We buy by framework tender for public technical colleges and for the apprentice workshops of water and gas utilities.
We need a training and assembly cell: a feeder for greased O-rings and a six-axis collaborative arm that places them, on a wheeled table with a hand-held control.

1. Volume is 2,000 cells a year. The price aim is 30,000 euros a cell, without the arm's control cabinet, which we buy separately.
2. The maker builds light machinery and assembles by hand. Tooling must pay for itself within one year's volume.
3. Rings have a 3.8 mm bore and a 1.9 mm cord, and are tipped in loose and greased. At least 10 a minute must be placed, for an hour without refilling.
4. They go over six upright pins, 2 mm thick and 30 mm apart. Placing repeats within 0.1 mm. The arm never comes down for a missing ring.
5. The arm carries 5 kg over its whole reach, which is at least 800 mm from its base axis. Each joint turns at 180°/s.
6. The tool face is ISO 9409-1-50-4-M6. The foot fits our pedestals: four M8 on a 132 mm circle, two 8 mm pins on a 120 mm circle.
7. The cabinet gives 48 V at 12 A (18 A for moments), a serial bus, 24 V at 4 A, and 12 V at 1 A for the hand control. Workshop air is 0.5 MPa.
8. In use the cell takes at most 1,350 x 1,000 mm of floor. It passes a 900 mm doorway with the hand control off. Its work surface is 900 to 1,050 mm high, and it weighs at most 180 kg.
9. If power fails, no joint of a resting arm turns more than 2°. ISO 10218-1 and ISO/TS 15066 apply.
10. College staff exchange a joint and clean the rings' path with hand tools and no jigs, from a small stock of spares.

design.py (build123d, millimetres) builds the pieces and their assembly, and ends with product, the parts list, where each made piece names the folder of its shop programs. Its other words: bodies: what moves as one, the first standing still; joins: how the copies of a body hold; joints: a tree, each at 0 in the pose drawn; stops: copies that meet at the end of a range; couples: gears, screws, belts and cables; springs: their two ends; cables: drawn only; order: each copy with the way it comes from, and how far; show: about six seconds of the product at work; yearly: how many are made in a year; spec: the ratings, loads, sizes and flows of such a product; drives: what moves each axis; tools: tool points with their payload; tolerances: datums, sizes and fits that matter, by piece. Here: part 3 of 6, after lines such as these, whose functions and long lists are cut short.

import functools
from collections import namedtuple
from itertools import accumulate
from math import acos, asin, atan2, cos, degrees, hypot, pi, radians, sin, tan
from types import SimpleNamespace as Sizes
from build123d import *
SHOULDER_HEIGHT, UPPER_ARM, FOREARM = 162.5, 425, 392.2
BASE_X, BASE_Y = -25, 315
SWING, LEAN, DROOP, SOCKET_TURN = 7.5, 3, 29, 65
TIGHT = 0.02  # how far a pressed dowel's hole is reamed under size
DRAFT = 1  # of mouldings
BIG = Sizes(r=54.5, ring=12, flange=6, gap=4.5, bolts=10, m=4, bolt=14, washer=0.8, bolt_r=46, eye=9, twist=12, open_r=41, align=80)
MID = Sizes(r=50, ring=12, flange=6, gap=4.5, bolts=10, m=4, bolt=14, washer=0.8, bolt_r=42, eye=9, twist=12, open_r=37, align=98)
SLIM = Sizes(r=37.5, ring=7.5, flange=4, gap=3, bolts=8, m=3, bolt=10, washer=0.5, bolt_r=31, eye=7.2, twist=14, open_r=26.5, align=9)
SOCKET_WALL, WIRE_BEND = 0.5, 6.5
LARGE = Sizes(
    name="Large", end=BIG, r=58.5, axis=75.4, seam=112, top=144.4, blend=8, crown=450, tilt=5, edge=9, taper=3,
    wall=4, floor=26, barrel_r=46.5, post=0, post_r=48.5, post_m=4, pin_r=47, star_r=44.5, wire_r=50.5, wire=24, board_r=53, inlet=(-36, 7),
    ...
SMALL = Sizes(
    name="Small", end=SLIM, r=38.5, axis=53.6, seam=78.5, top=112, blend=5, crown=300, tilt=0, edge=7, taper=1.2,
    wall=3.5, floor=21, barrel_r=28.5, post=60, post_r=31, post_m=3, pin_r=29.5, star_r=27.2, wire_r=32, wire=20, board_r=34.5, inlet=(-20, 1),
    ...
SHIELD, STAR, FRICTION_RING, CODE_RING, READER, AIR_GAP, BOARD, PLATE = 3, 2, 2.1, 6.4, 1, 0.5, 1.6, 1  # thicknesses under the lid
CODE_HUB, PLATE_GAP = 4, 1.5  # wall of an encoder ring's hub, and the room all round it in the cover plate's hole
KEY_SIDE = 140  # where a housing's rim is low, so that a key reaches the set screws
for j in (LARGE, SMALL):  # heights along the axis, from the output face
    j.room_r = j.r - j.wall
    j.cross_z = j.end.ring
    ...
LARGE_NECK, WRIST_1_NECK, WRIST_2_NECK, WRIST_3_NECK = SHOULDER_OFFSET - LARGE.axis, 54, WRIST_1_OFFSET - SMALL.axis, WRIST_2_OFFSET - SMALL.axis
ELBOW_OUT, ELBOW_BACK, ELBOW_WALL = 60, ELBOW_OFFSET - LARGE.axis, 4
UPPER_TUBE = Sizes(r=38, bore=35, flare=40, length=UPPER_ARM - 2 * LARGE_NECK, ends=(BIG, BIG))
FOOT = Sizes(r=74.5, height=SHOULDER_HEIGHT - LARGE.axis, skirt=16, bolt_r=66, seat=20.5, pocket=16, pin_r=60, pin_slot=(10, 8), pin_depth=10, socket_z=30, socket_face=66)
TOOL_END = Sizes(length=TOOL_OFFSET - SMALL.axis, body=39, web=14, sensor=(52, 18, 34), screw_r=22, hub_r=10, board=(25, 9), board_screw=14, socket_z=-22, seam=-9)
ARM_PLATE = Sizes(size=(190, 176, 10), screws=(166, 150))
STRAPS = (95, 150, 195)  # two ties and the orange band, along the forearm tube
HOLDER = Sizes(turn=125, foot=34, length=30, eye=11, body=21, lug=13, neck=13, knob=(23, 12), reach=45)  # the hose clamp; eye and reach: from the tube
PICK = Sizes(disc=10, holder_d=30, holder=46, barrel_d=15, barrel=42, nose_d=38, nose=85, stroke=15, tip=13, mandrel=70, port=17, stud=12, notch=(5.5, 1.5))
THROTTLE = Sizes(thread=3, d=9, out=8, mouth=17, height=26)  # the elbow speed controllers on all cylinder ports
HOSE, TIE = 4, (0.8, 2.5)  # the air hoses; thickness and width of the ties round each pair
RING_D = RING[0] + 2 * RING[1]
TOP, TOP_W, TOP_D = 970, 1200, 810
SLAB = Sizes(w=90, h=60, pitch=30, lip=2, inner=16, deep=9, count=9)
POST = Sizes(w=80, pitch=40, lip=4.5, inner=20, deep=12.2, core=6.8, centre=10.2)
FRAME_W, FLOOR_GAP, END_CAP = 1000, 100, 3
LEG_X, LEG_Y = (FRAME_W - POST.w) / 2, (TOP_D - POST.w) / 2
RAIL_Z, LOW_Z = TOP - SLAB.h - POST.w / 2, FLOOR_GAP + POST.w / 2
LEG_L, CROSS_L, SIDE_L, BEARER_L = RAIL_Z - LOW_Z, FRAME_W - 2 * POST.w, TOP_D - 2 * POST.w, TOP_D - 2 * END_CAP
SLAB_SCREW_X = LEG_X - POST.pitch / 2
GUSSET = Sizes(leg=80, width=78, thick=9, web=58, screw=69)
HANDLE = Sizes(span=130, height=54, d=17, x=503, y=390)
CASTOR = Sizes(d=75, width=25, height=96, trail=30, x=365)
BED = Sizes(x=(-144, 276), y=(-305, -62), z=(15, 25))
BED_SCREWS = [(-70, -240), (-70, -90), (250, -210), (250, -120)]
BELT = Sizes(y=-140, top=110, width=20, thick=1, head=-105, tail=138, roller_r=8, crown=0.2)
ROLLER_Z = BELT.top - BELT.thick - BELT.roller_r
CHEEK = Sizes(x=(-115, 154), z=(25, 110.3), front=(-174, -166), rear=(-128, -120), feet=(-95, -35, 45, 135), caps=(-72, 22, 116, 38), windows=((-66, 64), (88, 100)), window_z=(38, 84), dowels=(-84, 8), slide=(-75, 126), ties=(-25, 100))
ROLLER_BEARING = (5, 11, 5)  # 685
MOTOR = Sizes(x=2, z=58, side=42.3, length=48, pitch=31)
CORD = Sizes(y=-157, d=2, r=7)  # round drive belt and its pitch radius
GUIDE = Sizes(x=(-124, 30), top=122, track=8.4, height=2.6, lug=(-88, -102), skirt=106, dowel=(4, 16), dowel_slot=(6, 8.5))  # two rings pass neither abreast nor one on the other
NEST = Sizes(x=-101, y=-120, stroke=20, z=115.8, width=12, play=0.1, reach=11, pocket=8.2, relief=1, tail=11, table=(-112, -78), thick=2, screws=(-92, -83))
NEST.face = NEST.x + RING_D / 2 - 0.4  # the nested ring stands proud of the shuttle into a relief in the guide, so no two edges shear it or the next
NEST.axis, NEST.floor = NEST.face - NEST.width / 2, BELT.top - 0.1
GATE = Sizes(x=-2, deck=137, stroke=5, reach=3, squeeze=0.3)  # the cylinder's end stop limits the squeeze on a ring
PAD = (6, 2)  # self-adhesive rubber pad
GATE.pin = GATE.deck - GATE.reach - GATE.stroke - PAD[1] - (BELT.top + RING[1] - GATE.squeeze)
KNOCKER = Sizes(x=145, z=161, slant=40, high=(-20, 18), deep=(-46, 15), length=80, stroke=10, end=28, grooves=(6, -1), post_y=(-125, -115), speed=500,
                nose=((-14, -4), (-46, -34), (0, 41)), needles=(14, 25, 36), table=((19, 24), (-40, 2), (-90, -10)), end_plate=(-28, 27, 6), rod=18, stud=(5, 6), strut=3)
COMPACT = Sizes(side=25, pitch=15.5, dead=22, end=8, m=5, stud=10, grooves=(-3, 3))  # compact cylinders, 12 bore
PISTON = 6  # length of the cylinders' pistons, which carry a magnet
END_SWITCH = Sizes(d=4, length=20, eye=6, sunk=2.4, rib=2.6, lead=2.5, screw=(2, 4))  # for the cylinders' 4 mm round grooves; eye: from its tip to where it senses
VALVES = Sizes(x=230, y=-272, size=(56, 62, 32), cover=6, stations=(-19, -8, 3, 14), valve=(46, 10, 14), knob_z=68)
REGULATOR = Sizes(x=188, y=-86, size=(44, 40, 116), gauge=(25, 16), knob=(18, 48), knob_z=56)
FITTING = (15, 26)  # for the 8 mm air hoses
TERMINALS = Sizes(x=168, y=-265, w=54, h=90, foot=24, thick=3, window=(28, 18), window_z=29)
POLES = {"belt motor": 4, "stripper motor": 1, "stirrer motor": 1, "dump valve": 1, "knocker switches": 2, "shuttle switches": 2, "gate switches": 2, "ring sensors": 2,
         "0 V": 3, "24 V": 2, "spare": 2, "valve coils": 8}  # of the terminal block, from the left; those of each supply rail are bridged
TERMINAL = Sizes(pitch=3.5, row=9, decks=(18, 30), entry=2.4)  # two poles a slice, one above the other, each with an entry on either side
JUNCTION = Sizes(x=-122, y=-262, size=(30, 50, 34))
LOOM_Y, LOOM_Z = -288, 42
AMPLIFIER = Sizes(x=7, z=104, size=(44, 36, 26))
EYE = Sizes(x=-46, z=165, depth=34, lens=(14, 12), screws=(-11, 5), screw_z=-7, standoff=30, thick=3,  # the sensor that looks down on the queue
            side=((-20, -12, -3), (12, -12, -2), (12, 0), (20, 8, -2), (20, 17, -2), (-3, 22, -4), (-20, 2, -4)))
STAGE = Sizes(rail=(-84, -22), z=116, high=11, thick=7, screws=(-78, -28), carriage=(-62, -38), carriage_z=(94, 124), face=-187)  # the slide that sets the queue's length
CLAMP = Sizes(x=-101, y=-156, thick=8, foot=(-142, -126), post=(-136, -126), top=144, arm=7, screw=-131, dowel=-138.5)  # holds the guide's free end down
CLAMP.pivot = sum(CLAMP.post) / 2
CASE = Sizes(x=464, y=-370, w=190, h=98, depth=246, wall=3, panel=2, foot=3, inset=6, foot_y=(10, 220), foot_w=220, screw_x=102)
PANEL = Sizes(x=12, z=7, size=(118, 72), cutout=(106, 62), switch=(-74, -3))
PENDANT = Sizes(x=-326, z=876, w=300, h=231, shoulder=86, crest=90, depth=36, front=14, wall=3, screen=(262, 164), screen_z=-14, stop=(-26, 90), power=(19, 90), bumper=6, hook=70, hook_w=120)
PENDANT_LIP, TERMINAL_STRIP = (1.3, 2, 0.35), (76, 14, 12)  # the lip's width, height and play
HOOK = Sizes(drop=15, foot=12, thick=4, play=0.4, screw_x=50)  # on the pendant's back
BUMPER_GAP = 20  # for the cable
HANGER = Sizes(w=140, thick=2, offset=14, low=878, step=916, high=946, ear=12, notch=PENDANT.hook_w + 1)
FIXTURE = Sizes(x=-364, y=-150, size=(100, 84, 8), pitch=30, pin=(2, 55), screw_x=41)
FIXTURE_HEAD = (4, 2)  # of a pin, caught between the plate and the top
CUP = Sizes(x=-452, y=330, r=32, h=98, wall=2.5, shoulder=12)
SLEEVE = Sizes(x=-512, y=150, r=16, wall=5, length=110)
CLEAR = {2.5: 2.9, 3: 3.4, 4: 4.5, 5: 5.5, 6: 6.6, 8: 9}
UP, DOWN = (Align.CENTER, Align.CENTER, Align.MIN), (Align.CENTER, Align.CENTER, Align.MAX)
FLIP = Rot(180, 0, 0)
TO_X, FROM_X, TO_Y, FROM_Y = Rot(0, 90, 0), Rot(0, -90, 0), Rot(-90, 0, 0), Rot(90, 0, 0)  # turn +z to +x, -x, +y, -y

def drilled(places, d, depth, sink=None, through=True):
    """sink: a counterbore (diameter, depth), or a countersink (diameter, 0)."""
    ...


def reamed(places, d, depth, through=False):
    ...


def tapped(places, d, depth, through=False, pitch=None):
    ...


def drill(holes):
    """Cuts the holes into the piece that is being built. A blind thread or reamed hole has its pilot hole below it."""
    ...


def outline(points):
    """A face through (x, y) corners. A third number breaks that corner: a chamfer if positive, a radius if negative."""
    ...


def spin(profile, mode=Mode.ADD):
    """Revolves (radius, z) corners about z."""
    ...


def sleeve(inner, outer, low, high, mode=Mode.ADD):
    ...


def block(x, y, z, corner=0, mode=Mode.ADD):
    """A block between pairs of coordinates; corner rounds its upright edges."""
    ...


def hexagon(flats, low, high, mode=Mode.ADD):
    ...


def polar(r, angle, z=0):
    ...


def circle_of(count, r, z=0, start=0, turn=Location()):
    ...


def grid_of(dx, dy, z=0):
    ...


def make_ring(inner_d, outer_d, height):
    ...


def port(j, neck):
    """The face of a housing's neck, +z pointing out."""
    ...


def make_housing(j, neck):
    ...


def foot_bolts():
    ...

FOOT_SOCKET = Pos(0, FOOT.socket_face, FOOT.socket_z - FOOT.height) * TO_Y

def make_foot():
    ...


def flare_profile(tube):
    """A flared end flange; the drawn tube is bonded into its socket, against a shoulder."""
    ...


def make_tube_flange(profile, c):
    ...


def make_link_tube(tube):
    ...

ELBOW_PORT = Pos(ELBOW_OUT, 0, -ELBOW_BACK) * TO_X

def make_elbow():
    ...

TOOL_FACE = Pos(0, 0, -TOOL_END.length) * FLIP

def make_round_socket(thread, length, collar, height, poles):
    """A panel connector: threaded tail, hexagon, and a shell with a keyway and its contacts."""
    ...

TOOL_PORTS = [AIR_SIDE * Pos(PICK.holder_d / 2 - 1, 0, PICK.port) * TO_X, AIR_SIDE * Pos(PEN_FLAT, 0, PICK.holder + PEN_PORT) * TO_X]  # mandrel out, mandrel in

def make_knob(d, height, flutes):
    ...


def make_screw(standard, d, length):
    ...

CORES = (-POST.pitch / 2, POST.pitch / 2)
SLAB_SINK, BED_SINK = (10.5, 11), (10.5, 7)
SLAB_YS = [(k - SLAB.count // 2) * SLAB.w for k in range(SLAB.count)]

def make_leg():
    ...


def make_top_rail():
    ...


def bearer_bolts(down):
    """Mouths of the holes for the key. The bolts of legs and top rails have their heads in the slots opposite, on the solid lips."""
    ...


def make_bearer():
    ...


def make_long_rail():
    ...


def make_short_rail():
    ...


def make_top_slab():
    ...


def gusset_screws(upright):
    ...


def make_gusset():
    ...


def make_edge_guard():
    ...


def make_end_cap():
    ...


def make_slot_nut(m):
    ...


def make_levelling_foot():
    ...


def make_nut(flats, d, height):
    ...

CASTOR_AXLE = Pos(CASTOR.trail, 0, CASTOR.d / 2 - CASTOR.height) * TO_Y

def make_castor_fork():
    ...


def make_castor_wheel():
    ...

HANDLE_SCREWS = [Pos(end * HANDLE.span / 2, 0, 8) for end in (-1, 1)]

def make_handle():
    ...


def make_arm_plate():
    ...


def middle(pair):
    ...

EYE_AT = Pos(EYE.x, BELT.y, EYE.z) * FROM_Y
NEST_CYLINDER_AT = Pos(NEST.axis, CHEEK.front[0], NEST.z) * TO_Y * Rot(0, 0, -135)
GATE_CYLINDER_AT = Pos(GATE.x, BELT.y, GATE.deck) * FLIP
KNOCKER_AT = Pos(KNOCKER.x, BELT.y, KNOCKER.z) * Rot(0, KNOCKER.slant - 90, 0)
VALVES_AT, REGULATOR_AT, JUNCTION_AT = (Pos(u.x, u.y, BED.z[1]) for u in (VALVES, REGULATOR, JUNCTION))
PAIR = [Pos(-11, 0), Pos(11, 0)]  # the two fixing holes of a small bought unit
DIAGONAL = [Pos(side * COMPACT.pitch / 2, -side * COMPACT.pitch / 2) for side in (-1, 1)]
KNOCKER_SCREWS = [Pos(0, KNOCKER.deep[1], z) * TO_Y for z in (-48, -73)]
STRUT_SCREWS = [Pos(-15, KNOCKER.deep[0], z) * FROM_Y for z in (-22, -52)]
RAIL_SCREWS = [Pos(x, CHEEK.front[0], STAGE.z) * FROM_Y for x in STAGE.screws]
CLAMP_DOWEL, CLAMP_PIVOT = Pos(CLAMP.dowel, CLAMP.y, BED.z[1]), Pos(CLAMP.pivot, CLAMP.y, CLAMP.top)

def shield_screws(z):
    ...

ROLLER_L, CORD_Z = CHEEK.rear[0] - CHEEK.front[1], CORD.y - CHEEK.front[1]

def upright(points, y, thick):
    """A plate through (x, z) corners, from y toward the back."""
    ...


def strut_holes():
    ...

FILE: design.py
def make_knocker_strut():
    with BuildPart() as strut:  # braces the knocker against its own recoil
        upright([(131, 108, -2), (143, 96, -2), (170, 96, -3), (184, 115, -3), (151, 143, -3), (139, 128), (131, 128, -2)], BELT.y + KNOCKER.deep[0] - KNOCKER.strut, KNOCKER.strut)
        with BuildSketch(Plane.XZ):
            with Locations((159, 117)):
                SlotOverall(24, 8, rotation=-KNOCKER.slant)
            with Locations((139, 118)):
                Circle(3.5)
        extrude(amount=-BED.y[0], mode=Mode.SUBTRACT)
        drill(strut_holes())
    return strut.part


def clamp_post_holes():
    return [*tapped([Pos(CLAMP.screw, CLAMP.y, BED.z[1]) * FLIP], 4, 8), *reamed([CLAMP_DOWEL * FLIP], 3, 5.5), *tapped([CLAMP_PIVOT], 4, 10)]


def make_clamp_post():
    c = CLAMP
    (left, right), post_left = c.foot, c.post[0]  # straight on the right, so that the guide lifts past it
    with BuildPart() as post:
        upright([(left, BED.z[1]), (right, BED.z[1]), (right, c.top), (post_left, c.top), (post_left, GUIDE.top + 5, -6),
                 (left, BELT.top + 2, -6)], c.y - c.thick / 2, c.thick)
        drill(clamp_post_holes())
    return post.part


def clamp_arm_holes():
    return [*drilled([Pos(0, 0, CLAMP.arm)], CLEAR[4], CLAMP.arm), *tapped([Pos(CLAMP.x - CLAMP.pivot, 0, CLAMP.arm)], 4, CLAMP.arm, through=True)]


def make_clamp_arm():
    with BuildPart() as arm:  # its knurled screw is jacked down on the guide; it swings aside when the guide is lifted off
        block((CLAMP.post[0] - CLAMP.pivot, CLAMP.x - CLAMP.pivot + 5), (-5, 5), (0, CLAMP.arm), 2)
        drill(clamp_arm_holes())
    return arm.part


def dovetail(play=0):
    y, z, half = CHEEK.front[0], STAGE.z, STAGE.high / 2 + play
    side = [(y, half), (y - 2, half), (y - 2, half - 2), (y - STAGE.thick + 1, half), (y - STAGE.thick - play, half)]
    return Plane.YZ * outline([(y, z - h) for y, h in side] + [(y, z + h) for y, h in reversed(side)])


def make_stage_rail():
    with BuildPart() as rail:
        extrude(Pos(STAGE.rail[0], 0) * dovetail(), STAGE.rail[1] - STAGE.rail[0], dir=(1, 0, 0))
        drill(drilled([p * Pos(0, 0, STAGE.thick) for p in RAIL_SCREWS], CLEAR[3], STAGE.thick, (6, 3)))
    return rail.part


CARRIAGE_SCREWS = [Pos(middle(STAGE.carriage) + x, STAGE.face, STAGE.z) * FROM_Y for x in (-7, 7)]
EYE_SCREWS = [Pos(x, EYE.screw_z, EYE.depth / 2) for x in EYE.screws]


def make_stage_carriage():
    with BuildPart() as carriage:
        block(STAGE.carriage, (STAGE.face, CHEEK.front[0] - 2.5), STAGE.carriage_z, 1)
        extrude(dovetail(), -STAGE.rail[0], dir=(-1, 0, 0), mode=Mode.SUBTRACT)
        with Locations(Pos(middle(STAGE.carriage), STAGE.face, STAGE.carriage_z[0] + 8) * FROM_Y):
            Cylinder(3, 3, align=UP)
            add(Pos(0, 0, 3) * make_knob(13, 6, 12))
        drill(drilled(CARRIAGE_SCREWS, 3, 5.5, through=False))
    return carriage.part


def eye_bracket_holes():
    return drilled([p * Pos(0, 0, EYE.thick) for p in (*CARRIAGE_SCREWS, *(EYE_AT * p * Pos(0, 0, EYE.standoff) for p in EYE_SCREWS))], CLEAR[3], EYE.thick)


def make_eye_bracket():
    (left, right), low, high = STAGE.carriage, STAGE.z - 5, EYE.z + EYE.screw_z + 5
    with BuildPart() as bracket:
        upright([(left, low, -2), (right, low, -2), (right + 10, low + 20, -4), (right + 10, high, -4), (left, high, -2)], STAGE.face - EYE.thick, EYE.thick)
        with BuildSketch(Plane.XZ):
            with Locations((EYE.x, middle((low, high)) + 3)):
                RectangleRounded(20, 18, 4)
        extrude(amount=-BED.y[0], mode=Mode.SUBTRACT)
        drill(eye_bracket_holes())
    return bracket.part


def make_terminal_shield():
    t = TERMINALS.thick
    with BuildPart() as shield:
        extrude(Plane.YZ * outline([(0, 0, -2 * t), (TERMINALS.foot, 0), (TERMINALS.foot, t), (t, t, -t), (t, TERMINALS.h), (0, TERMINALS.h)]), TERMINALS.w / 2, both=True)
        with BuildSketch(Plane.XZ) as window:  # for the cables
            with Locations((0, TERMINALS.window_z)):
                RectangleRounded(*TERMINALS.window, t)
        extrude(window.sketch, -t, mode=Mode.SUBTRACT)
        drill(drilled(shield_screws(t), CLEAR[4], t))
    return shield.part


def compact_ports(stroke):
    return [Pos(0, -COMPACT.side / 2, z) * FROM_Y for z in (-6, 6 - COMPACT.dead - stroke)]


def switch_places(cylinder, face, stroke):
    """The tips of the switches that see the piston out and back; their ribs point out of the face at that y."""
    side, out = 1 if face > 0 else -1, END_SWITCH.eye - cylinder.end - PISTON / 2
    return [Pos(x, face - side * END_SWITCH.sunk, z) * Rot(0, 0, 90 * side) for x, z in zip(cylinder.grooves, (out, out - stroke))]


def compact_switches(stroke):
    return switch_places(COMPACT, COMPACT.side / 2, stroke)


def switch_section():
    with BuildSketch() as section:
        Circle(END_SWITCH.d / 2)
        Rectangle(END_SWITCH.sunk, END_SWITCH.rib, align=(Align.MIN, Align.CENTER))
    return section.sketch


def switch_grooves(places, length):
    for place in places:
        extrude(place * switch_section(), length, both=True, mode=Mode.SUBTRACT)


SWITCH_THREAD = Pos(END_SWITCH.sunk, 0, -2.5) * TO_X
# The set screw's cup bears on the groove's floor and jacks the switch against the groove's lips.
SWITCH_SCREW = SWITCH_THREAD * Pos(0, 0, END_SWITCH.screw[1] - END_SWITCH.sunk - ((END_SWITCH.d / 2) ** 2 - (0.4 * END_SWITCH.screw[0]) ** 2) ** 0.5)


def make_end_switch():
    with BuildPart() as switch:
        extrude(switch_section(), -END_SWITCH.length)
        drill(drilled([SWITCH_THREAD], END_SWITCH.screw[0], END_SWITCH.sunk + END_SWITCH.d / 2))
        with Locations(Pos(END_SWITCH.sunk, 0, 4 - END_SWITCH.length) * TO_X):  # its lamp
            Cylinder(0.9, 0.5, align=DOWN, mode=Mode.SUBTRACT)
    return switch.part


def make_compact_cylinder(stroke):
    length = COMPACT.dead + stroke
    with BuildPart() as body:
        block(*[(-COMPACT.side / 2, COMPACT.side / 2)] * 2, (-length, 0), 4)
        spin([(0, 0), (3.05, 0), (3.05, -COMPACT.end), (6, -COMPACT.end), (6, COMPACT.end - length), (0, COMPACT.end - length)], Mode.SUBTRACT)
        switch_grooves(compact_switches(stroke), length)
        drill([*drilled(DIAGONAL, CLEAR[3], length), *drilled(compact_ports(stroke), 5, 5, through=False)])
    return body.part


def make_piston_rod(bore, length, stud=COMPACT.stud):
    """length: from the rod's shoulder back to the piston's front face."""
    with BuildPart() as rod:
        sleeve(0, bore / 2 - 0.05, -length - PISTON, -length)
        sleeve(0, 3, -length, 0)
        if stud:
            spin([(0, 0), (COMPACT.m / 2, 0), (COMPACT.m / 2, stud, 0.4), (0, stud)])
    return rod.part


def make_knocker_buffer():
    with BuildPart() as buffer:  # strikes the hopper's wall 1.5 before the end of the stroke
        spin([(0, 0), (5, 0), (5, 6, -2), (0, 6)])
    return buffer.part


*KNOCKER_PORTS, KNOCKER_CUSHION = (Pos(KNOCKER.nose[0][1], middle(KNOCKER.nose[1]), z) * TO_X for z in KNOCKER.needles)
KNOCKER_SWITCHES = [p * Pos(0, 0, -2 * END_SWITCH.eye) * FLIP for p in switch_places(KNOCKER, KNOCKER.deep[0], KNOCKER.stroke)]  # their leads leave upward
KNOCKER_RAIL = ((KNOCKER.high[1], KNOCKER.high[1] + 3), (-27, -11), (-KNOCKER.length, 0))
KNOCKER_STUD = Pos(0, 0, KNOCKER.table[2][0])

def make_knocker_cylinder():
    """The slide's body, with the table's rail on top and the port block at its upper end."""
    k = KNOCKER
    (low, high), (front, rear), back = k.high, k.deep, -k.end - PISTON - k.stroke
    with BuildPart() as body:
        extrude(outline([(low, front, 1), (10, front), (11, front + 1), (12.5, front + 1), (13.5, front), (high, front, 3), (high, rear, 3), (low, rear, 1),
                         (low, -12), (low + 3, -15), (low + 3, -29), (low, -32)]), k.length, dir=(0, 0, -1))
        block(*KNOCKER_RAIL)
        block(*k.nose, 1.5)
        spin([(0, 0), (3.05, 0), (3.05, -k.end), (8, -k.end), (8, back), (3.05, back), (3.05, -k.length), (0, -k.length)], Mode.SUBTRACT)
        for z in (0, -k.length):  # the rod's glands
            sleeve(7, 9, z - 1, z + 1, Mode.SUBTRACT)
        switch_grooves(KNOCKER_SWITCHES, k.length)
        drill([*drilled(KNOCKER_SCREWS, 4, 6.5, through=False), *drilled(STRUT_SCREWS, 4, 8, through=False), *drilled([*KNOCKER_PORTS, KNOCKER_CUSHION], 5, 5, through=False)])
    return body.part


def make_cushion_needle():
    with BuildPart() as needle:  # sets the air cushion of the return stroke
        spin([(0, -THROTTLE.thread), (2.5, -THROTTLE.thread), (2.5, 0), (4.5, 0), (4.5, THROTTLE.out + 5, 0.5), (2.5, THROTTLE.out + 5), (2.5, THROTTLE.height, 0.4), (0, THROTTLE.height)])
        hexagon(7, THROTTLE.out + 5, THROTTLE.out + 8)
    return needle.part


def make_knocker_rod():
    k = KNOCKER
    with BuildPart() as rod:
        sleeve(0, 3, k.table[2][0], k.rod)
        sleeve(0, k.stud[0] / 2, k.table[2][0] - k.stud[1], k.table[2][0])
        sleeve(0, 7.95, -k.end - k.stroke - PISTON, -k.end - k.stroke)
    return rod.part


def make_knocker_table():
    """Table, end plate and stroke adjuster ride with the rod, and give the blow its weight."""
    (_, top), wide, (end, tip) = KNOCKER.table
    low, high, thick = KNOCKER.end_plate
    with BuildPart() as table:
        block(*KNOCKER.table, 1)
        block(*KNOCKER_RAIL[:2], (end, tip), mode=Mode.SUBTRACT)
        block((low, high), (KNOCKER.deep[0], 8), (end - thick, end), 3)
        block((-10, 6), (KNOCKER.deep[0] - 5, -30), (end - thick, end), 3, Mode.SUBTRACT)
        block((top - 1, top + 9), (wide[0] + 1, wide[0] + 15), (end + 14, end + 30), 1)
        drill(drilled([KNOCKER_STUD], *KNOCKER.stud))
        with Locations((top + 5, wide[0] + 8, end + 6)):
            Cylinder(2.5, 30, align=UP)
        with Locations(*[Pos(top, y, tip - 5) * TO_X for y in (wide[0] + 7, wide[1] - 7)]):
            Cylinder(3.5, 4, align=UP)
        drill(drilled([Pos(top, y, z) * TO_X for y in (wide[0] + 7, wide[1] - 7) for z in (tip - 20, tip - 35)], 4, 4, through=False))
    return table.part


def make_stepper():
    half = MOTOR.side / 2
    with BuildPart() as motor:
        for low, high, corner in ((-MOTOR.length, 9 - MOTOR.length, 4.5), (9 - MOTOR.length, -8, 6.5), (-8, 0, 4.5)):
            extrude(Plane.XY.offset(low) * outline([(x * half, y * half, corner) for x, y in ((-1, -1), (1, -1), (1, 1), (-1, 1))]), high - low, dir=(0, 0, 1))
        Cylinder(10.98, 2, align=UP)
        block((half, half + 6), (-8, 8), (-MOTOR.length, 9 - MOTOR.length))  # socket
        drill([*drilled(grid_of(MOTOR.pitch, MOTOR.pitch), 3, 4.5, through=False), *drilled([Pos(0, 0, 2)], 5.1, 32, through=False),
               *drilled([p * FLIP for p in grid_of(MOTOR.pitch, MOTOR.pitch, -MOTOR.length)], 2.5, 2.5, (6, 0.8), through=False),  # heads of its tie screws
               *drilled([Pos(0, 0, -MOTOR.length) * FLIP], 9, 1.5, through=False)])  # rear bearing
    return motor.part


def make_stepper_shaft():
    with BuildPart() as shaft:
        spin([(0, -29.9), (2.5, -29.9), (2.5, 24, 0.3), (0, 24)])
        block((2, 3), (-3, 3), (9, 24), mode=Mode.SUBTRACT)
    return shaft.part


def make_unit(size, m):
    """A small cased unit with two threads in its base and a display in its top."""
    w, d, h = size
    with BuildPart() as unit:
        block((-w / 2, w / 2), (-d / 2, d / 2), (0, h), 3)
        block((5 - w / 2, w / 2 - 5), (0, d / 2 - 5), (h - 1, h), 1, Mode.SUBTRACT)
        drill(drilled([p * FLIP for p in PAIR], m, 8, through=False))
    return unit.part


JUNCTION_WAYS = [Pos(x, JUNCTION.size[1] / 2, z) * TO_Y for x in (-9, 0, 9) for z in (18, 27)]  # shuttle switches, gate switches, queue sensor, fibre amplifier


def make_junction():
    with BuildPart() as junction:
        add(make_unit(JUNCTION.size, 4))
        drill(drilled(JUNCTION_WAYS, 3.2, 5, through=False))
    return junction.part


AMPLIFIER_FIXING = Pos(0, -13)


def make_amplifier():
    w, d, h = AMPLIFIER.size
    with BuildPart() as amplifier:
        extrude(outline([(-w / 2, -d / 2, 7), (w / 2, -d / 2, 4), (w / 2, d / 2), (-w / 2, d / 2)]), h, dir=(0, 0, 1))
        block((0, w / 2 - 4), (4, d / 2 - 4), (h - 1, h), 1, Mode.SUBTRACT)  # display
        add(Pos(-10, 3, h) * make_knob(10, 3, 10))
        with Locations((4, -5, h), (13, -5, h)):  # keys
            Cylinder(2.5, 1, align=UP)
        drill(drilled([AMPLIFIER_FIXING * p * FLIP for p in PAIR], 3, 8, through=False))
    return amplifier.part


def make_amplifier_cover():
    w, d, h = AMPLIFIER.size
    with BuildPart() as cover:
        block((-w / 2, w / 2), (d / 2, d / 2 + 3), (0.5, h + 1), 1)
    return cover.part


def make_queue_sensor():
    (d, length), low = EYE.lens, EYE.side[0][1]
    with BuildPart() as sensor:
        extrude(outline(EYE.side), EYE.depth / 2, both=True)
        chamfer([edge for face in sensor.faces().filter_by(Axis.Z) for edge in face.edges()], 1)
        with Locations(Pos(0, low) * FROM_Y):  # straight over the guide's slit
            Cylinder(d / 2, length, align=UP)
        add(Pos(4, 10, EYE.depth / 2) * make_knob(8, 2, 8))
        drill([*drilled(EYE_SCREWS, 3, 8, through=False), *drilled([Pos(0, low - length) * FROM_Y], d - 3, 2, through=False)])
    return sensor.part


VALVE_PORTS = [Pos(-VALVES.size[0] / 2, 6 * k - 18, z) * FROM_X for k in range(4) for z in (11, 17)]
VALVE_INLET, VALVE_EXHAUST = (Pos(VALVES.size[0] / 2, y, z) * TO_X for y, z in ((2, 24), (-15, 9)))
VALVE_PLUGS = [Pos(VALVES.size[0] / 2 - 9, VALVES.cover - VALVES.size[1] / 2, z) * FROM_Y for z in (8, 24)]
G_EIGHTH = (9.7, 7, 0.907)  # G1/8: diameter, length, pitch


def make_valve_block():
    w, d, h = VALVES.size
    with BuildPart() as manifold:
        block((-w / 2, w / 2), (VALVES.cover - d / 2, d / 2), (0, h), 2)
        with Locations(*[(0, y + VALVES.valve[1] / 2 + 0.5, h) for y in VALVES.stations]):  # seams of the stations
            Box(w, 0.8, 3, mode=Mode.SUBTRACT)
        with Locations(*VALVE_PORTS):  # release collars
            Cylinder(2.8, 2, align=UP)
        drill([*drilled([p * FLIP for p in PAIR], 4, 8, through=False), *drilled([p * Pos(0, 0, 2) for p in VALVE_PORTS], HOSE, 10, through=False),
               *drilled([VALVE_INLET, VALVE_EXHAUST], G_EIGHTH[0], G_EIGHTH[1] + 1, through=False)])
    return manifold.part


def make_valve_end_plate():
    (_, d, h), thick = VALVES.size, VALVES.cover
    with BuildPart() as plate:
        upright([(-11, 0.5, -2), (12, 0.5, -2), (12, h + VALVES.valve[2], -3), (-11, h + VALVES.valve[2], -3)], -d / 2, thick)
        block((-11, 12), (-d / 2, 0.8 - d / 2), (h + 4, h + 5), mode=Mode.SUBTRACT)
        drill(drilled([Pos(x, -d / 2, z) * FROM_Y for x, z in ((-5, 10), (5, 28))], 2.5, 3, (6, 1), through=False))  # heads of the tie rods
    return plate.part


def make_valve():
    w, d, h = VALVES.valve
    with BuildPart() as valve:  # spool housing between two solenoids
        half = [(w / 2, 0), (w / 2, h, 2), (12, h), (12, h - 6), (11, h - 6), (11, h - 3, 1)]
        upright(half + [(-p[0], *p[1:]) for p in reversed(half)], -d / 2, d)
        with Locations((-7, 0, h - 3), (7, 0, h - 3)):  # hand overrides
            Cylinder(2, 1.5, align=UP)
    return valve.part


def make_valve_plug():
    with BuildPart() as plug:  # shuts a spare port of the manifold
        spin([(0, 0), (6, 0), (6, 2), (4.5, 2), (4.5, 4), (5.5, 4), (5.5, 7, -1.5), (0, 7)])
    return plug.part


def make_station_regulator():
    """Sets the low pressure that holds the mandrel out."""
    (_, d, h), front = VALVES.size, VALVES.stations[-1] + VALVES.valve[1] / 2 + 1
    with BuildPart() as regulator:
        upright([(-20, h), (12, h), (12, VALVES.knob_z + 16, -6), (-20, VALVES.knob_z + 16, -6)], front, d / 2 - front)
        with Locations(Pos(-4, front, VALVES.knob_z) * FROM_Y):
            add(make_knob(36, 5, 16))
            add(Pos(0, 0, 5) * make_knob(23, 14, 12))
    return regulator.part


def make_air_fitting():
    (d, length), (thread_d, stud, _) = FITTING, G_EIGHTH
    with BuildPart() as fitting:
        spin([(0, -stud), (thread_d / 2, -stud, 0.5), (thread_d / 2, 0), (d / 2 - 0.5, 0), (d / 2 - 0.5, length - 4, 1), (5, length - 4), (5, length - 2), (d / 2 - 1, length - 2), (d / 2 - 1, length), (0, length)])
        hexagon(d, 0, 7)
        drill(drilled([Pos(0, 0, length)], 6, length + stud, (8, 16)))
    return fitting.part


def make_silencer():
    thread_d, stud, _ = G_EIGHTH
    with BuildPart() as silencer:
        spin([(0, -stud), (thread_d / 2, -stud, 0.5), (thread_d / 2, 0), (0, 0)])
        hexagon(12, 0, 4)
        add(Pos(0, 0, 4) * make_knob(14, 24, 8))
    return silencer.part


REGULATOR_PORTS = [Pos(REGULATOR.size[0] / 2, 0, z) * TO_X for z in (24, 106)]
DUMP_COIL = Pos(-REGULATOR.size[0] / 2 - 20, 0, 20) * FROM_X


def make_regulator():
    """Dump valve, regulator and filter head, stacked on one core."""
    w, d, h = REGULATOR.size
    with BuildPart() as regulator:
        for span, corner in (((0, 34), 3), ((38, 76), 8), ((94, h), 3)):
            block((-w / 2, w / 2), (-d / 2, d / 2), span, corner)
        sleeve(0, d / 2 - 3, 0, h)
        add(Pos(0, 0, 78) * make_knob(d, 14, 12))  # the filter's ring nut
        with Locations(DUMP_COIL):
            Box(22, 15, 20, align=DOWN)
        drill([*drilled([p * FLIP for p in PAIR], 4, 8, through=False), *drilled(REGULATOR_PORTS, G_EIGHTH[0], G_EIGHTH[1] + 1, through=False),
               *drilled([Pos(x, -d / 2, z) * FROM_Y for x in (-10, 10) for z in (45, 69)], 2.5, 3, (6, 1), through=False)])
    return regulator.part


def make_gauge():
    r, h = REGULATOR.gauge
    with BuildPart() as gauge:
        spin([(0, 0), (r - 1, 0, 3), (r - 1, h - 4), (r, h - 4), (r, h, 1), (r - 3, h), (r - 3, h - 2), (0, h - 2)])
        with Locations(*[polar(r - 6, 27 * k - 45, h - 2) for k in range(11)]):  # its ticks and its hand
            Box(3, 0.6, 0.6, mode=Mode.SUBTRACT)
        block((-0.5, 0.5), (-4, r - 8), (h - 2, h - 1))
    return gauge.part


def make_setting_knob():
    r, length = REGULATOR.knob
    with BuildPart() as knob:
        spin([(0, 0), (r - 4, 0), (r - 4, 10), (r + 3, 10, 1), (r + 3, 15, 1), (r - 2, 15), (r - 2, 22), (0, 22)])  # spring bonnet and ring nut
        add(Pos(0, 0, 22) * make_knob(2 * r, length - 22, 12))
    return knob.part


def make_air_coupler():
    with BuildPart() as coupler:  # ISO 6150 B plug
        spin([(4, 0), (7, 0, 1), (7, 22), (6, 22), (6, 32), (4, 34), (4, 45, 1), (2.7, 45), (2.7, 14), (4, 14)])
    return coupler.part


POLE_NAMES = [circuit for circuit, count in POLES.items() for _ in range(count)]


def terminal_entry(pole, side):
    column, deck = divmod(pole, 2)
    return Pos(TERMINAL.pitch * (column - (len(POLE_NAMES) / 2 - 1) / 2), side * TERMINAL.row * (1.5 - deck), TERMINAL.decks[deck])


def make_terminal_block():
    half = TERMINAL.pitch * len(POLE_NAMES) / 4 + 0.75
    with BuildPart() as terminals:
        for rows, height in zip((2, 1), TERMINAL.decks):
            block((-half, half), (-rows * TERMINAL.row, rows * TERMINAL.row), (0, height))
        drill([*drilled([terminal_entry(pole, side) for pole in range(len(POLE_NAMES)) for side in (-1, 1)], TERMINAL.entry, 8, through=False),
               *drilled([p * FLIP for p in PAIR], 4, 8, through=False)])
    return terminals.part


def make_saddle():
    with BuildPart() as saddle:
        block((-9, 9), (-9, 9), (0, 3), 2)
        with Locations(Pos(0, 0, LOOM_Z - BED.z[1]) * TO_X):
            Cylinder(15, 4.8)
            Cylinder(13.6, 4.8, mode=Mode.SUBTRACT)
    return saddle.part


# ================================================================ feeder controller: z runs from the rear to the front face of its sleeve, y is up
CASE_CORNERS = grid_of(CASE.w - 2 * CASE.inset, CASE.h - 2 * CASE.inset)
LOGIC_AT, DRIVER_AT = (Pos(x, CASE.wall - CASE.h / 2, -130) * TO_Y for x in (-25, 58))
CASE_FEET = [Pos(0, -CASE.h / 2, -z) * FROM_Y for z in CASE.foot_y]
FOOT_SCREWS = [Pos(x, 0) for x in (-70, 70)]
DISPLAY_AT, SWITCH_AT, USB_AT = Pos(PANEL.x, PANEL.z), Pos(*PANEL.switch), Pos(-68, -30)
DISPLAY_SCREWS = grid_of(PANEL.size[0] - 6, 40)
USB_SCREWS = [Pos(x, 0) for x in (-14.5, 14.5)]
CASE_GLANDS = [Pos(x, 10) for x in (-50, 0, 50)]


def case_section():
    with BuildSketch() as section:
        RectangleRounded(CASE.w, CASE.h, 4)
        add(outline([(x * (CASE.w / 2 - CASE.wall), y * (CASE.h / 2 - CASE.wall), 12) for x, y in ((-1, -1), (1, -1), (1, 1), (-1, 1))]), mode=Mode.SUBTRACT)
        with Locations(*CASE_CORNERS):
            Circle(1.25, mode=Mode.SUBTRACT)
    return section.sketch


def case_holes():
    return [*tapped([end * p for end in (Location(), Pos(0, 0, -CASE.depth) * FLIP) for p in CASE_CORNERS], 3, 8),
            *tapped([foot * p for foot in CASE_FEET for p in FOOT_SCREWS], 3, CASE.wall, through=True),
            *drilled([at * p * Pos(0, 0, -CASE.wall) * FLIP for at in (LOGIC_AT, DRIVER_AT) for p in PAIR], CLEAR[4], CASE.wall)]


def make_case_sleeve():
    with BuildPart() as case:
        extrude(case_section(), -CASE.depth)
        drill(case_holes())
    return case.part


def make_case_panel(front):
    with BuildPart() as panel:
        with BuildSketch():
            RectangleRounded(CASE.w, CASE.h, 4)
            for at, size in ((DISPLAY_AT, PANEL.cutout), (SWITCH_AT, (9.2, 14.2)), (USB_AT, (14, 7))) if front else ():
                with Locations(at):
                    Rectangle(*size, mode=Mode.SUBTRACT)
        extrude(amount=CASE.panel)
        fixings = [DISPLAY_AT * p for p in DISPLAY_SCREWS] + [USB_AT * p for p in USB_SCREWS]
        drill(drilled([p * FLIP for p in CASE_CORNERS + fixings * front], CLEAR[3], CASE.panel) + drilled([p * FLIP for p in CASE_GLANDS if not front], 12.3, CASE.panel))
    return panel.part


def case_foot_holes():
    return drilled([p * Pos(0, 0, CASE.foot) for p in FOOT_SCREWS], CLEAR[3], CASE.foot, (6.72, 0))


def make_case_foot():
    with BuildPart() as foot:
        block((-CASE.foot_w / 2, CASE.foot_w / 2), (-10, 10), (0, CASE.foot), 3)
        drill(case_foot_holes() + drilled([Pos(side * CASE.screw_x, 0, CASE.foot) for side in (-1, 1)], CLEAR[6], CASE.foot))
    return foot.part


def make_touch_panel():
    (w, h), (cut_w, cut_h) = PANEL.size, PANEL.cutout
    with BuildPart() as panel:
        block((-w / 2, w / 2), (-h / 2, h / 2), (0, 6), 2)
        block((0.5 - cut_w / 2, cut_w / 2 - 0.5), (0.5 - cut_h / 2, cut_h / 2 - 0.5), (-28, 0))
        block((-48, 48), (-19, 19), (4.5, 6), mode=Mode.SUBTRACT)
        drill(drilled([p * FLIP for p in DISPLAY_SCREWS], 3, 5, through=False))
    return panel.part


def make_slab(w, h, thick):
    with BuildPart() as slab:
        Box(w, h, thick, align=UP)
    return slab.part


def make_rocker_switch():
    with BuildPart() as switch:
        block((-5.5, 5.5), (-8, 8), (0, 1.5), 1)
        block((-4.5, 4.5), (-7, 7), (-14, 0))
        extrude(Plane.YZ * outline([(-5.5, 1.5), (5.5, 1.5), (5.5, 2.5), (0, 3), (-5.5, 5.5)]), 3.5, both=True)
        extrude(Plane.YZ * outline([(-7.6, -CASE.panel), (-7, -8), (7, -8), (7.6, -CASE.panel)]), 2, both=True)  # snap wings
    return switch.part


def make_usb_socket():
    with BuildPart() as socket:
        block((-19, 19), (-5, 5), (-16, 0), 4)
        block((-6.2, 6.2), (-2.5, 2.5), (-9, 0), mode=Mode.SUBTRACT)
        drill(drilled(USB_SCREWS, 3, 7, through=False))
    return socket.part


def make_gland(boot):
    with BuildPart() as gland:
        spin([(0, -8), (6, -8), (6, 0), (7, 0), (7, 12), (4.5, 12 + boot), (0, 12 + boot)])
        hexagon(15, 0, 4)
        Hole(3.5)
    return gland.part


# ================================================================ teach pendant: z runs from its back to its face, y is up
PENDANT_SCREWS = [Pos(x * (PENDANT.w / 2 - 10), y) for x in (-1, 1) for y in (-92, -10, 70)]
PENDANT_SEAM = PENDANT.depth - PENDANT.front
BOOT_AT = Pos(0, -PENDANT.h / 2, PENDANT_SEAM) * Rot(DRAFT, 0, 0) * Pos(0, 0, -9) * FROM_Y
BOOT_HOLE, BOOT_HOLE_AT = 12.4, Pos(BOOT_AT.position) * FROM_Y
FREEDRIVE_AT, PENDANT_USB_AT, STRIP_AT = Pos(32, 98) * FLIP, Pos(-100, 20, PENDANT.wall) * FLIP, Pos(0, 44, PENDANT.wall)
SCREEN_THICK, SCREEN_RIM, SCREEN_TAPE = 8, 5, 1  # its rim lies on foam tape behind the window
SCREEN_FACE = PENDANT.depth - PENDANT.wall - SCREEN_TAPE
SCREEN_SIZE = [side + 2 * SCREEN_RIM for side in PENDANT.screen]
SCREEN_POSTS = [Pos(0, PENDANT.screen_z) * p for p in grid_of(220, 130, SCREEN_FACE - SCREEN_THICK - PAD[1] + 0.3)]  # their pads take the touches
PENDANT_UNIT_SCREWS = [*(STRIP_AT * p * Pos(0, 0, -PENDANT.wall) * FLIP for p in PAIR), *(PENDANT_USB_AT * p * Pos(0, 0, PENDANT.wall) for p in USB_SCREWS)]
HOOK_SCREWS = [Pos(side * HOOK.screw_x, PENDANT.hook + HOOK.foot / 2) for side in (-1, 1)]
PENDANT_PADS = [Pos(side * (HANGER.w / 2 + 10), -38) for side in (-1, 1)]  # they keep it upright


def pendant_plan(grow=0):
    w, h = PENDANT.w / 2, PENDANT.h / 2
    half = [(w, -h, -18), (w, PENDANT.shoulder, -20), (PENDANT.crest, h, -60)]
    with BuildSketch() as plan:
        add(outline(half + [(-x, y, r) for x, y, r in reversed(half)]))
        if grow:
            offset(amount=grow)
    return plan.sketch


def pendant_half(depth, wall=0):
    """The drafted body of a shell from the seam to its face (negative: its back), or the room inside it."""
    side = 1 if depth > 0 else -1
    with BuildPart() as half:
        extrude(Pos(0, 0, PENDANT_SEAM) * Rot(0, 90 - 90 * side, 0) * pendant_plan(-wall), abs(depth) - wall, taper=DRAFT)
        if wall or side < 0:
            fillet(half.edges().group_by(Axis.Z)[-(side > 0)], wall / 3 or PENDANT.wall)
    return half.part


def pegs(places, r, root, tip, mode=Mode.ADD):
    """Drafted bosses or cored holes along z; r is the radius at the tip."""
    with BuildPart() as peg:
        spin([(0, root), (r + abs(tip - root) * tan(radians(DRAFT)), root), (r, tip), (0, tip)])
    add([place * peg.part for place in places], mode=mode)


def pendant_front_room():
    p, floor = PENDANT, PENDANT.depth - PENDANT.wall
    with BuildPart() as room:
        add(pendant_half(p.front, p.wall))
        extrude(Plane.XY.offset(PENDANT_SEAM) * pendant_plan(PENDANT_LIP[0] + PENDANT_LIP[2] - p.wall), PENDANT_LIP[1] + PENDANT_LIP[2])  # rebate for the back's lip
        pegs(PENDANT_SCREWS, 3, floor, PENDANT_SEAM, Mode.SUBTRACT)
        pegs(PENDANT_SCREWS, 1.05, PENDANT_SEAM, floor)
        with BuildSketch(Plane.XY.offset(floor)):
            with Locations((0, p.screen_z)):
                RectangleRounded(*p.screen, 2)
            for at, d in ((p.stop, 16.5), (p.power, 12.5)):
                with Locations(at):
                    Circle(d / 2)
        extrude(amount=p.wall, taper=DRAFT)
    return room.part


def make_pendant_front():
    with BuildPart() as shell:
        add(pendant_half(PENDANT.front))
        add(pendant_front_room(), mode=Mode.SUBTRACT)
    return shell.part


def make_screen_tape():
    """It gives in shear as the shell grows more with warmth than the glass."""
    with BuildPart() as tape:  # its four strips are drawn as one frame
        with BuildSketch():
            Rectangle(*SCREEN_SIZE)
            Rectangle(*PENDANT.screen, mode=Mode.SUBTRACT)
        extrude(amount=SCREEN_TAPE)
    return tape.part


def pendant_back_body():
    p = PENDANT
    with BuildPart() as body:
        add(pendant_half(-PENDANT_SEAM))
        extrude(Plane.XY.offset(PENDANT_SEAM) * pendant_plan(PENDANT_LIP[0] - p.wall), PENDANT_LIP[1])
        pegs(PENDANT_PADS, 6, 0, -HANGER.offset)
        pegs(PENDANT_SCREWS, 3.1, 0, PENDANT_SEAM - p.wall, Mode.SUBTRACT)
        drill([*drilled([BOOT_HOLE_AT, FREEDRIVE_AT], BOOT_HOLE, p.wall), *drilled(PENDANT_UNIT_SCREWS, CLEAR[3], p.wall, (6.72, 0)), *drilled([at * FLIP for at in HOOK_SCREWS], CLEAR[4], p.wall)])
    return body.part


def pendant_back_room():
    p = PENDANT
    with BuildPart() as room:
        add(pendant_half(-PENDANT_SEAM, p.wall))
        extrude(Plane.XY.offset(PENDANT_SEAM) * pendant_plan(-p.wall), PENDANT_LIP[1])
        pegs(PENDANT_SCREWS, 5, p.wall, PENDANT_SEAM, Mode.SUBTRACT)
        pegs(PENDANT_SCREWS, 1.7, PENDANT_SEAM, PENDANT_SEAM - p.wall)
        pegs(PENDANT_PADS, 3.4, p.wall, p.wall - HANGER.offset)
        for turn in (0, 90):  # the screen's posts are crossed ribs
            with BuildSketch(Plane.XY.offset(p.wall)):
                with Locations(*[(at.position.X, at.position.Y) for at in SCREEN_POSTS]):
                    SlotOverall(10, 2.3, rotation=turn)
            extrude(amount=SCREEN_POSTS[0].position.Z - p.wall, taper=DRAFT, mode=Mode.SUBTRACT)
        with Locations(PENDANT_USB_AT):
            Box(14, 7, p.wall, align=UP)
    return room.part


def make_pendant_back():
    with BuildPart() as shell:
        add(pendant_back_body())
        add(pendant_back_room(), mode=Mode.SUBTRACT)
    return shell.part


HOOK_AT = Pos(0, PENDANT.hook) * Plane.YZ.location


def hook_section():
    gap = HANGER.thick + HOOK.play
    return outline([(0, 0), (0, -gap), (-HOOK.drop, -gap, 1), (-HOOK.drop, -gap - HOOK.thick, -1), (HOOK.foot, -gap - HOOK.thick, -2), (HOOK.foot, 0)])


def hook_holes():
    return tapped([HOOK_AT.inverse() * p for p in HOOK_SCREWS], 4, HANGER.thick + HOOK.play + HOOK.thick, through=True)


def make_pendant_hook():
    with BuildPart() as hook:
        extrude(hook_section(), PENDANT.hook_w / 2, both=True)
        drill(hook_holes())
    return hook.part


def bumper_gap():
    """Its sides have draft, and its outer face leans where the mould's halves shut on each other."""
    with BuildPart() as gap:
        with BuildSketch(Pos(0, -PENDANT.h / 2)):
            Rectangle(BUMPER_GAP + 2, 2 * PENDANT.bumper + 6)
        extrude(amount=PENDANT_SEAM + 0.5, taper=5)
    return gap.part


def gate_relief():
    """Room inside the bumper for the stubs of the shells' gates"""
    with BuildPart() as relief:
        with BuildSketch(Pos(0, PENDANT.h / 2)):
            RectangleRounded(18, 3.2, 1)
        extrude(amount=PENDANT_SEAM + 4, taper=1)
    return relief.part


def make_bumper():
    p = PENDANT
    with BuildPart() as bumper:
        extrude(Plane.XY.offset(p.wall) * pendant_plan(p.bumper), p.depth)
        fillet(bumper.edges().group_by(Axis.Z)[-1], p.bumper)
        extrude(pendant_plan(), p.depth, mode=Mode.SUBTRACT)
        extrude(pendant_plan(-7), 2 * p.depth, mode=Mode.SUBTRACT)
        add([bumper_gap(), gate_relief()], mode=Mode.SUBTRACT)
    return bumper.part


def make_stop_button():
    with BuildPart() as body:
        spin([(0, -28), (7, -28), (7, -12), (8, -12), (8, 0), (17, 0), (17, 2), (11, 6), (5, 6), (5, 2), (0, 2)])
    return body.part


def make_stop_head():
    with BuildPart() as head:
        spin([(0, 2), (5, 2), (5, 10), (14, 13), (14, 24, -4), (0, 24)])
    return head.part


def make_power_button():
    with BuildPart() as button:
        spin([(0, -18), (6, -18), (6, 0), (8.5, 0), (8.5, 2, 1), (5.5, 2), (5.5, 3, 0.5), (0, 3)])
    return button.part


def make_terminal_strip():
    """The pendant cable's twelve cores meet the leads of stop button, push buttons and screen here."""
    w, d, h = TERMINAL_STRIP
    with BuildPart() as strip:
        Box(w, d, h, align=UP)
        with GridLocations(6, 7, 12, 2):
            with Locations((0, 0, h)):
                Box(3, 3, 2, align=DOWN, mode=Mode.SUBTRACT)
        drill(drilled([p * FLIP for p in PAIR], 3, 8, through=False))
    return strip.part


def make_pendant_plug():
    with BuildPart() as plug:
        spin([(0, 0), (5, 0), (10, 20), (10, 42), (12, 42), (12, 56, 1), (9, 56), (9, 46), (0, 46)])
        block((8, 9.5), (-1, 1), (46, 54))  # key
    return plug.part


HANGER_SCREWS = [Pos(x, -HANGER.thick, RAIL_Z + CORES[1] - HANGER.low) * FROM_Y for x in (-50, 50)]


def make_hanger():
    t, out, step, high = HANGER.thick, HANGER.offset, HANGER.step - HANGER.low, HANGER.high + HANGER.ear - HANGER.low
    with BuildPart() as hanger:
        extrude(Plane.YZ * outline([(0, 0), (0, step + t, -2 * t), (t - out, step + t, -t), (t - out, high), (-out, high), (-out, step, -2 * t), (-t, step, -t), (-t, 0)]), HANGER.w / 2, both=True)
        block((-HANGER.notch / 2, HANGER.notch / 2), (-out, 0), (high - HANGER.ear, high), mode=Mode.SUBTRACT)  # the hook drops between two ears
        drill(drilled(HANGER_SCREWS, CLEAR[6], t))
    return hanger.part


# ================================================================ on the top
FIXTURE_PINS = [Pos(x * FIXTURE.pitch, y * FIXTURE.pitch) for x in (-1, 0, 1) for y in (-0.5, 0.5)]
FIXTURE_SCREWS = [Pos(side * FIXTURE.screw_x, 0, FIXTURE.size[2]) for side in (-1, 1)]  # keep the taught places


def fixture_holes():
    thick = FIXTURE.size[2]
    return [*reamed([p * Pos(0, 0, thick) for p in FIXTURE_PINS], FIXTURE.pin[0], thick, through=True), *drilled(FIXTURE_SCREWS, CLEAR[6], thick, (13.44, 0)),
            *drilled([p * FLIP for p in FIXTURE_PINS], FIXTURE_HEAD[0] + 0.5, FIXTURE_HEAD[1], through=False)]


def make_fixture_pin():
    r, length, head_r, head = (FIXTURE.pin[0] + TIGHT) / 2, FIXTURE.pin[1], FIXTURE_HEAD[0] / 2, FIXTURE_HEAD[1]
    with BuildPart() as pin:
        spin([(0, 0), (head_r, 0), (head_r, head), (r, head), (r, length, -0.9), (0, length)])
    return pin.part


def make_fixture_plate():
    with BuildPart() as plate:
        with BuildSketch():
            RectangleRounded(*FIXTURE.size[:2], 2)
        extrude(amount=FIXTURE.size[2])
        drill(fixture_holes())
    return plate.part


def dust_cap_body(wall=0):
    r, lean = CUP.r - wall, CUP.h / 2 * tan(radians(DRAFT))
    with BuildPart() as body:
        spin([(0, 0), (r + lean, 0), (r - lean, CUP.h - wall, CUP.shoulder - 0.6 * wall), (0, CUP.h - wall)])
    return body.part


def make_dust_cap():
    """Stands loose on the top."""
    with BuildPart() as cap:
        add(dust_cap_body())
        add(dust_cap_body(CUP.wall), mode=Mode.SUBTRACT)
    return cap.part


def make_tip_sleeve():
    return make_ring(2 * (SLEEVE.r - SLEEVE.wall), 2 * SLEEVE.r, SLEEVE.length)


# Each joint has two frames on its output face: OUT turns with its flange, CASES with its housing.
ON_TOP = Pos(0, 0, TOP)
PLATE_AT = Pos(BASE_X, BASE_Y, TOP)
OUT, CASES = [PLATE_AT * Pos(0, 0, ARM_PLATE.size[2] + FOOT.height)], []
CASES.append(OUT[0] * Rot(0, 0, 180 + SWING))
OUT.append(CASES[0] * port(LARGE, LARGE_NECK))
CASES.append(OUT[1] * Rot(0, 0, 180 + LEAN))
CASES.append(CASES[1] * Pos(UPPER_ARM, 0, 0) * Rot(0, 0, 180))
OUT.append(CASES[2] * Rot(0, 0, 90 - DROOP - LEAN))
CASES.append(OUT[2] * Pos(FOREARM, 0, SMALL.axis - ELBOW_BACK) * Rot(0, 180, 0))
OUT.append(CASES[3] * Rot(0, 0, 180 - DROOP))
CASES.append(OUT[3] * port(SMALL, WRIST_2_NECK).inverse())
OUT.append(CASES[4] * Rot(0, 0, 90))
CASES.append(OUT[4] * port(SMALL, WRIST_3_NECK).inverse())
OUT.append(CASES[5] * Rot(0, 0, 90 + SOCKET_TURN))
SIZES, NECKS = [LARGE] * 3 + [SMALL] * 3, [LARGE_NECK] * 3 + [WRIST_1_NECK, WRIST_2_NECK, WRIST_3_NECK]
PORTS = [case * port(j, neck) for case, j, neck in zip(CASES, SIZES, NECKS)]
FOREARM_AT, TOOL_AT = OUT[2] * ELBOW_PORT, OUT[5] * TOOL_FACE
NOSE_AT = TOOL_AT * Pos(0, 0, PICK.holder + PICK.barrel)
TOOL_HARNESS_END = Pos(-WIRE_BEND, 0, BOARD - TOOL_END.board[1])
HOLDER_AT = FOREARM_AT * Pos(0, 0, STRAPS[1]) * Rot(0, 0, HOLDER.turn)
# The ten couplings from the foot outward: size, and the tapped face
COUPLINGS = [(BIG, OUT[0]), (BIG, OUT[1]), (BIG, PORTS[1]), (BIG, PORTS[2]), (BIG, OUT[2]), (MID, FOREARM_AT), (SLIM, PORTS[3]), (SLIM, OUT[3]), (SLIM, OUT[4]), (SLIM, OUT[5])]

HALVES = [Rot(0, 0, 0), Rot(0, 0, 180)]  # the frame is the same from behind
BEARERS = [half * Pos(LEG_X, 0, RAIL_Z) * FROM_Y for half in HALVES]
GUSSETS = [Pos(x * LEG_X, y * LEG_Y, FLOOR_GAP + POST.w) * Rot(0, 0, turn) * Pos(POST.w / 2, 0) * FROM_Y for x in (-1, 1) for y in (-1, 1) for turn in (90 + 90 * x, -90 * y)]
CASTORS = [Pos(x * CASTOR.x, y * (LEG_Y + CORES[0]), FLOOR_GAP) for x in (-1, 1) for y in (-1, 1)]
HANDLES = [Pos(x * HANDLE.x, y * HANDLE.y, TOP) for x, y in ((-1, -1), (-1, 1), (1, 1))]
CASE_AT = Pos(CASE.x, CASE.y, TOP + CASE.foot + CASE.h / 2) * FROM_Y
CASE_FRONT, CASE_REAR = CASE_AT * Pos(0, 0, CASE.panel), CASE_AT * Pos(0, 0, -CASE.depth) * Rot(0, 180, 0)
CASE_BOLTS = [CASE_AT * foot * Pos(side * CASE.screw_x, 0) * FLIP for foot in CASE_FEET for side in (-1, 1)]
HANGER_AT = Pos(PENDANT.x, -TOP_D / 2, HANGER.low)
PENDANT_AT = Pos(PENDANT.x, -TOP_D / 2 - HANGER.offset, PENDANT.z) * FROM_Y
STOP_AT, POWER_AT = (PENDANT_AT * Pos(*at, PENDANT.depth) for at in (PENDANT.stop, PENDANT.power))
SCREEN_AT = PENDANT_AT * Pos(0, PENDANT.screen_z, SCREEN_FACE) * FLIP
PENDANT_PLUG_AT, COUPLER_AT = Pos(150, -250, 12) * TO_X, Pos(430, 285, TOP + 7) * TO_Y
FIXTURE_AT = Pos(FIXTURE.x, FIXTURE.y, TOP)
ROLLERS = [Pos(x, CHEEK.front[1], TOP + ROLLER_Z) * TO_Y for x in (BELT.head, BELT.tail)]
ROLLER_SEATS = [roller * Pos(0, 0, z) for z in (-ROLLER_BEARING[2], ROLLER_L) for roller in ROLLERS]
PULLEY_AT = Pos(MOTOR.x, CHEEK.front[1], TOP + MOTOR.z) * TO_Y
CORD_AT = Pos((MOTOR.x + BELT.head) / 2, CORD.y, TOP + (MOTOR.z + ROLLER_Z) / 2) * FROM_Y * Rot(0, 0, degrees(atan2(MOTOR.z - ROLLER_Z, MOTOR.x - BELT.head)))

AIR_PORTS = [frame * p * Rot(0, 0, swivel) for frame, ports, swivel in (
    (ON_TOP * NEST_CYLINDER_AT, compact_ports(NEST.stroke)[:1], 180), (ON_TOP * NEST_CYLINDER_AT, compact_ports(NEST.stroke)[1:], -60),
    (ON_TOP * KNOCKER_AT, KNOCKER_PORTS, -120), (ON_TOP * GATE_CYLINDER_AT, compact_ports(GATE.stroke), -135),
    (TOOL_AT, TOOL_PORTS[:1], -90), (TOOL_AT, TOOL_PORTS[1:], 0)) for p in ports]
AIR_FITTINGS = [ON_TOP * VALVES_AT * VALVE_INLET, *(ON_TOP * REGULATOR_AT * p for p in REGULATOR_PORTS)]
END_SWITCHES = [ON_TOP * frame * p for frame, places in (
    (NEST_CYLINDER_AT, compact_switches(NEST.stroke)), (KNOCKER_AT, KNOCKER_SWITCHES), (GATE_CYLINDER_AT, compact_switches(GATE.stroke))) for p in places]
# The ties round the hoses of shuttle, knocker (two), gate and tool: place, the hoses' heading, and the side on which the second hose lies
BUNDLE_TIES = [ON_TOP * Plane(at, x_dir=Vector(side).cross(Vector(heading)), z_dir=heading).location for at, heading, side in (
    ((-66, -243, 56), (3, -4, -2), (1, 1, 0)), ((101, -226, 177), (-3, -1, -2), (0, -1, 0)), ((93, -242, 126), (1, -2, -8), (0, -1, 0)),
    ((-2, -96, 202), (3, 2, -1), (0, 1, 0)), ((-122, 115, 611), (7, 1, 4), (0, 1, 0)))]
TOP_NUTS = [*(handle * p for handle in HANDLES for p in HANDLE_SCREWS), *(Pos(x, y) for x, y in BED_SCREWS), *CASE_BOLTS, *(FIXTURE_AT * p for p in FIXTURE_SCREWS)]
QUEUE = [Pos(NEST.x + (RING_D + 0.6) * k, BELT.y, BELT.top) for k in range(1, 7)]


def in_joints(j, frames, piece, *places):
    """Copies of a piece in the three joints of one size."""
    return [frame * place * piece for frame, size in zip(frames, SIZES) if size is j for place in places or [Location()]]


def in_all_joints(piece, places):
    return [case * place * piece for case, j in zip(CASES, SIZES) for place in places(j)]


def copies(piece, places, frame=Location()):
    return [frame * place * piece for place in places]


def at_z(z):
    return Pos(0, 0, z)


def in_top_slot(place):
    return Pos(place.position.X, place.position.Y, TOP - SLAB.lip)


def output_ring_at(j):
    return at_z(j.board_top + READER + AIR_GAP + CODE_RING) * FLIP


def set_screw_at(bore):
    return Pos(bore / 2 + CODE_HUB, 0, 2.4) * TO_X


def facing_away(k):
    return CASES[k] * Rot(0, 0, KEY_SIDE)


if __name__ == "__main__":
    assembly = Compound(children=[
        # stand
        *copies(make_leg(), [half * Pos(x, LEG_Y, FLOOR_GAP + LEG_L / 2) for half in HALVES for x in (LEG_X, -LEG_X)]),  # Leg
        *copies(make_bearer(), BEARERS),  # Bearer
        *copies(make_top_rail(), [half * Pos(0, LEG_Y, RAIL_Z) * TO_X for half in HALVES]),  # Top rail
        *copies(make_long_rail(), [half * Pos(0, LEG_Y, LOW_Z) * TO_X for half in HALVES]),  # Long rail
        *copies(make_short_rail(), [half * Pos(LEG_X, 0, LOW_Z) * TO_Y for half in HALVES]),  # Short rail
        *copies(make_screw("ISO7380", 8, 20), [b * p * at_z(POST.lip - POST.w) for down in (True, False) for b in BEARERS for p in bearer_bolts(down)]),  # Frame bolt
        *copies(make_end_cap(), [b * Rot(turn, 0, 0) * at_z(BEARER_L / 2) for b in BEARERS for turn in (0, 180)]),  # End cap
        *copies(make_gusset(), GUSSETS),  # Gusset
        *copies(make_screw("ISO4762", 8, 20), [g * p for upright in (False, True) for g in GUSSETS for p in gusset_screws(upright)]),  # Gusset screw
        *copies(make_slot_nut(8), [g * p * at_z(-GUSSET.thick - POST.lip) * Rot(0, 0, 90 * upright) for upright in (False, True) for g in GUSSETS for p in gusset_screws(upright)]),  # Gusset nut
        *copies(make_levelling_foot(), grid_of(2 * LEG_X, 2 * LEG_Y)),  # Levelling foot
        *copies(make_nut(18, 12, 10.8), grid_of(2 * LEG_X, 2 * LEG_Y, FLOOR_GAP - 10.8)),  # Foot nut
        *copies(make_slot_nut(8), [c * at_z(POST.lip) * FLIP for c in CASTORS]),  # Castor nut
        *copies(make_castor_fork(), [c * Rot(0, 0, 180) for c in CASTORS]),  # Castor fork
        *copies(make_castor_wheel(), [c * Rot(0, 0, 180) * CASTOR_AXLE for c in CASTORS]),  # Castor wheel
        *copies(make_top_slab(), [Pos(0, y, TOP - SLAB.h / 2) * TO_X * Rot(0, 0, 90) for y in SLAB_YS]),  # Top slab
        *copies(make_screw("ISO4762", 6, 60), [Pos(side * SLAB_SCREW_X, y, TOP - SLAB_SINK[1]) for side in (-1, 1) for y in SLAB_YS]),  # Slab screw
        *copies(make_slot_nut(6), [Pos(side * SLAB_SCREW_X, y, TOP - SLAB.h - POST.lip) * Rot(0, 0, 90) for side in (-1, 1) for y in SLAB_YS]),  # Slab nut
        *copies(make_slot_nut(6), [in_top_slot(p) for p in TOP_NUTS]),  # Top nut
        *copies(make_edge_guard(), [half * Pos(TOP_W / 2, 0, TOP) * FROM_Y for half in HALVES]),  # Edge guard
        *copies(make_handle(), HANDLES),  # Handle
        *copies(make_screw("ISO4762", 6, 16), [h * p for h in HANDLES for p in HANDLE_SCREWS]),  # Handle screw
        # links
        PLATE_AT * make_arm_plate(),  # Arm plate-1
        *copies(make_screw("ISO4762", 8, 18), grid_of(*ARM_PLATE.screws, ARM_PLATE.size[2]), PLATE_AT),  # Plate screw
        *copies(make_slot_nut(8), [in_top_slot(PLATE_AT * p) for p in grid_of(*ARM_PLATE.screws)]),  # Plate nut
        *copies(make_ring(0, 8, 16), circle_of(2, FOOT.pin_r, 2), PLATE_AT),  # Foot pin
        OUT[0] * make_foot(),  # Foot-1
        *copies(make_screw("ISO4762", 8, 30), foot_bolts(), OUT[0]),  # Foot bolt
        OUT[0] * FOOT_SOCKET * make_round_socket(16, 10, 20, 22, 6),  # Base connector-1
        *in_joints(LARGE, CASES, make_housing(LARGE, LARGE_NECK)),  # Large housing
        PORTS[1] * at_z(BIG.ring) * make_link_tube(UPPER_TUBE),  # Upper tube-1
        *copies(make_tube_flange(flare_profile(UPPER_TUBE), BIG), PORTS[1:3]),  # Upper arm flange
        OUT[2] * make_elbow(),  # Elbow-1
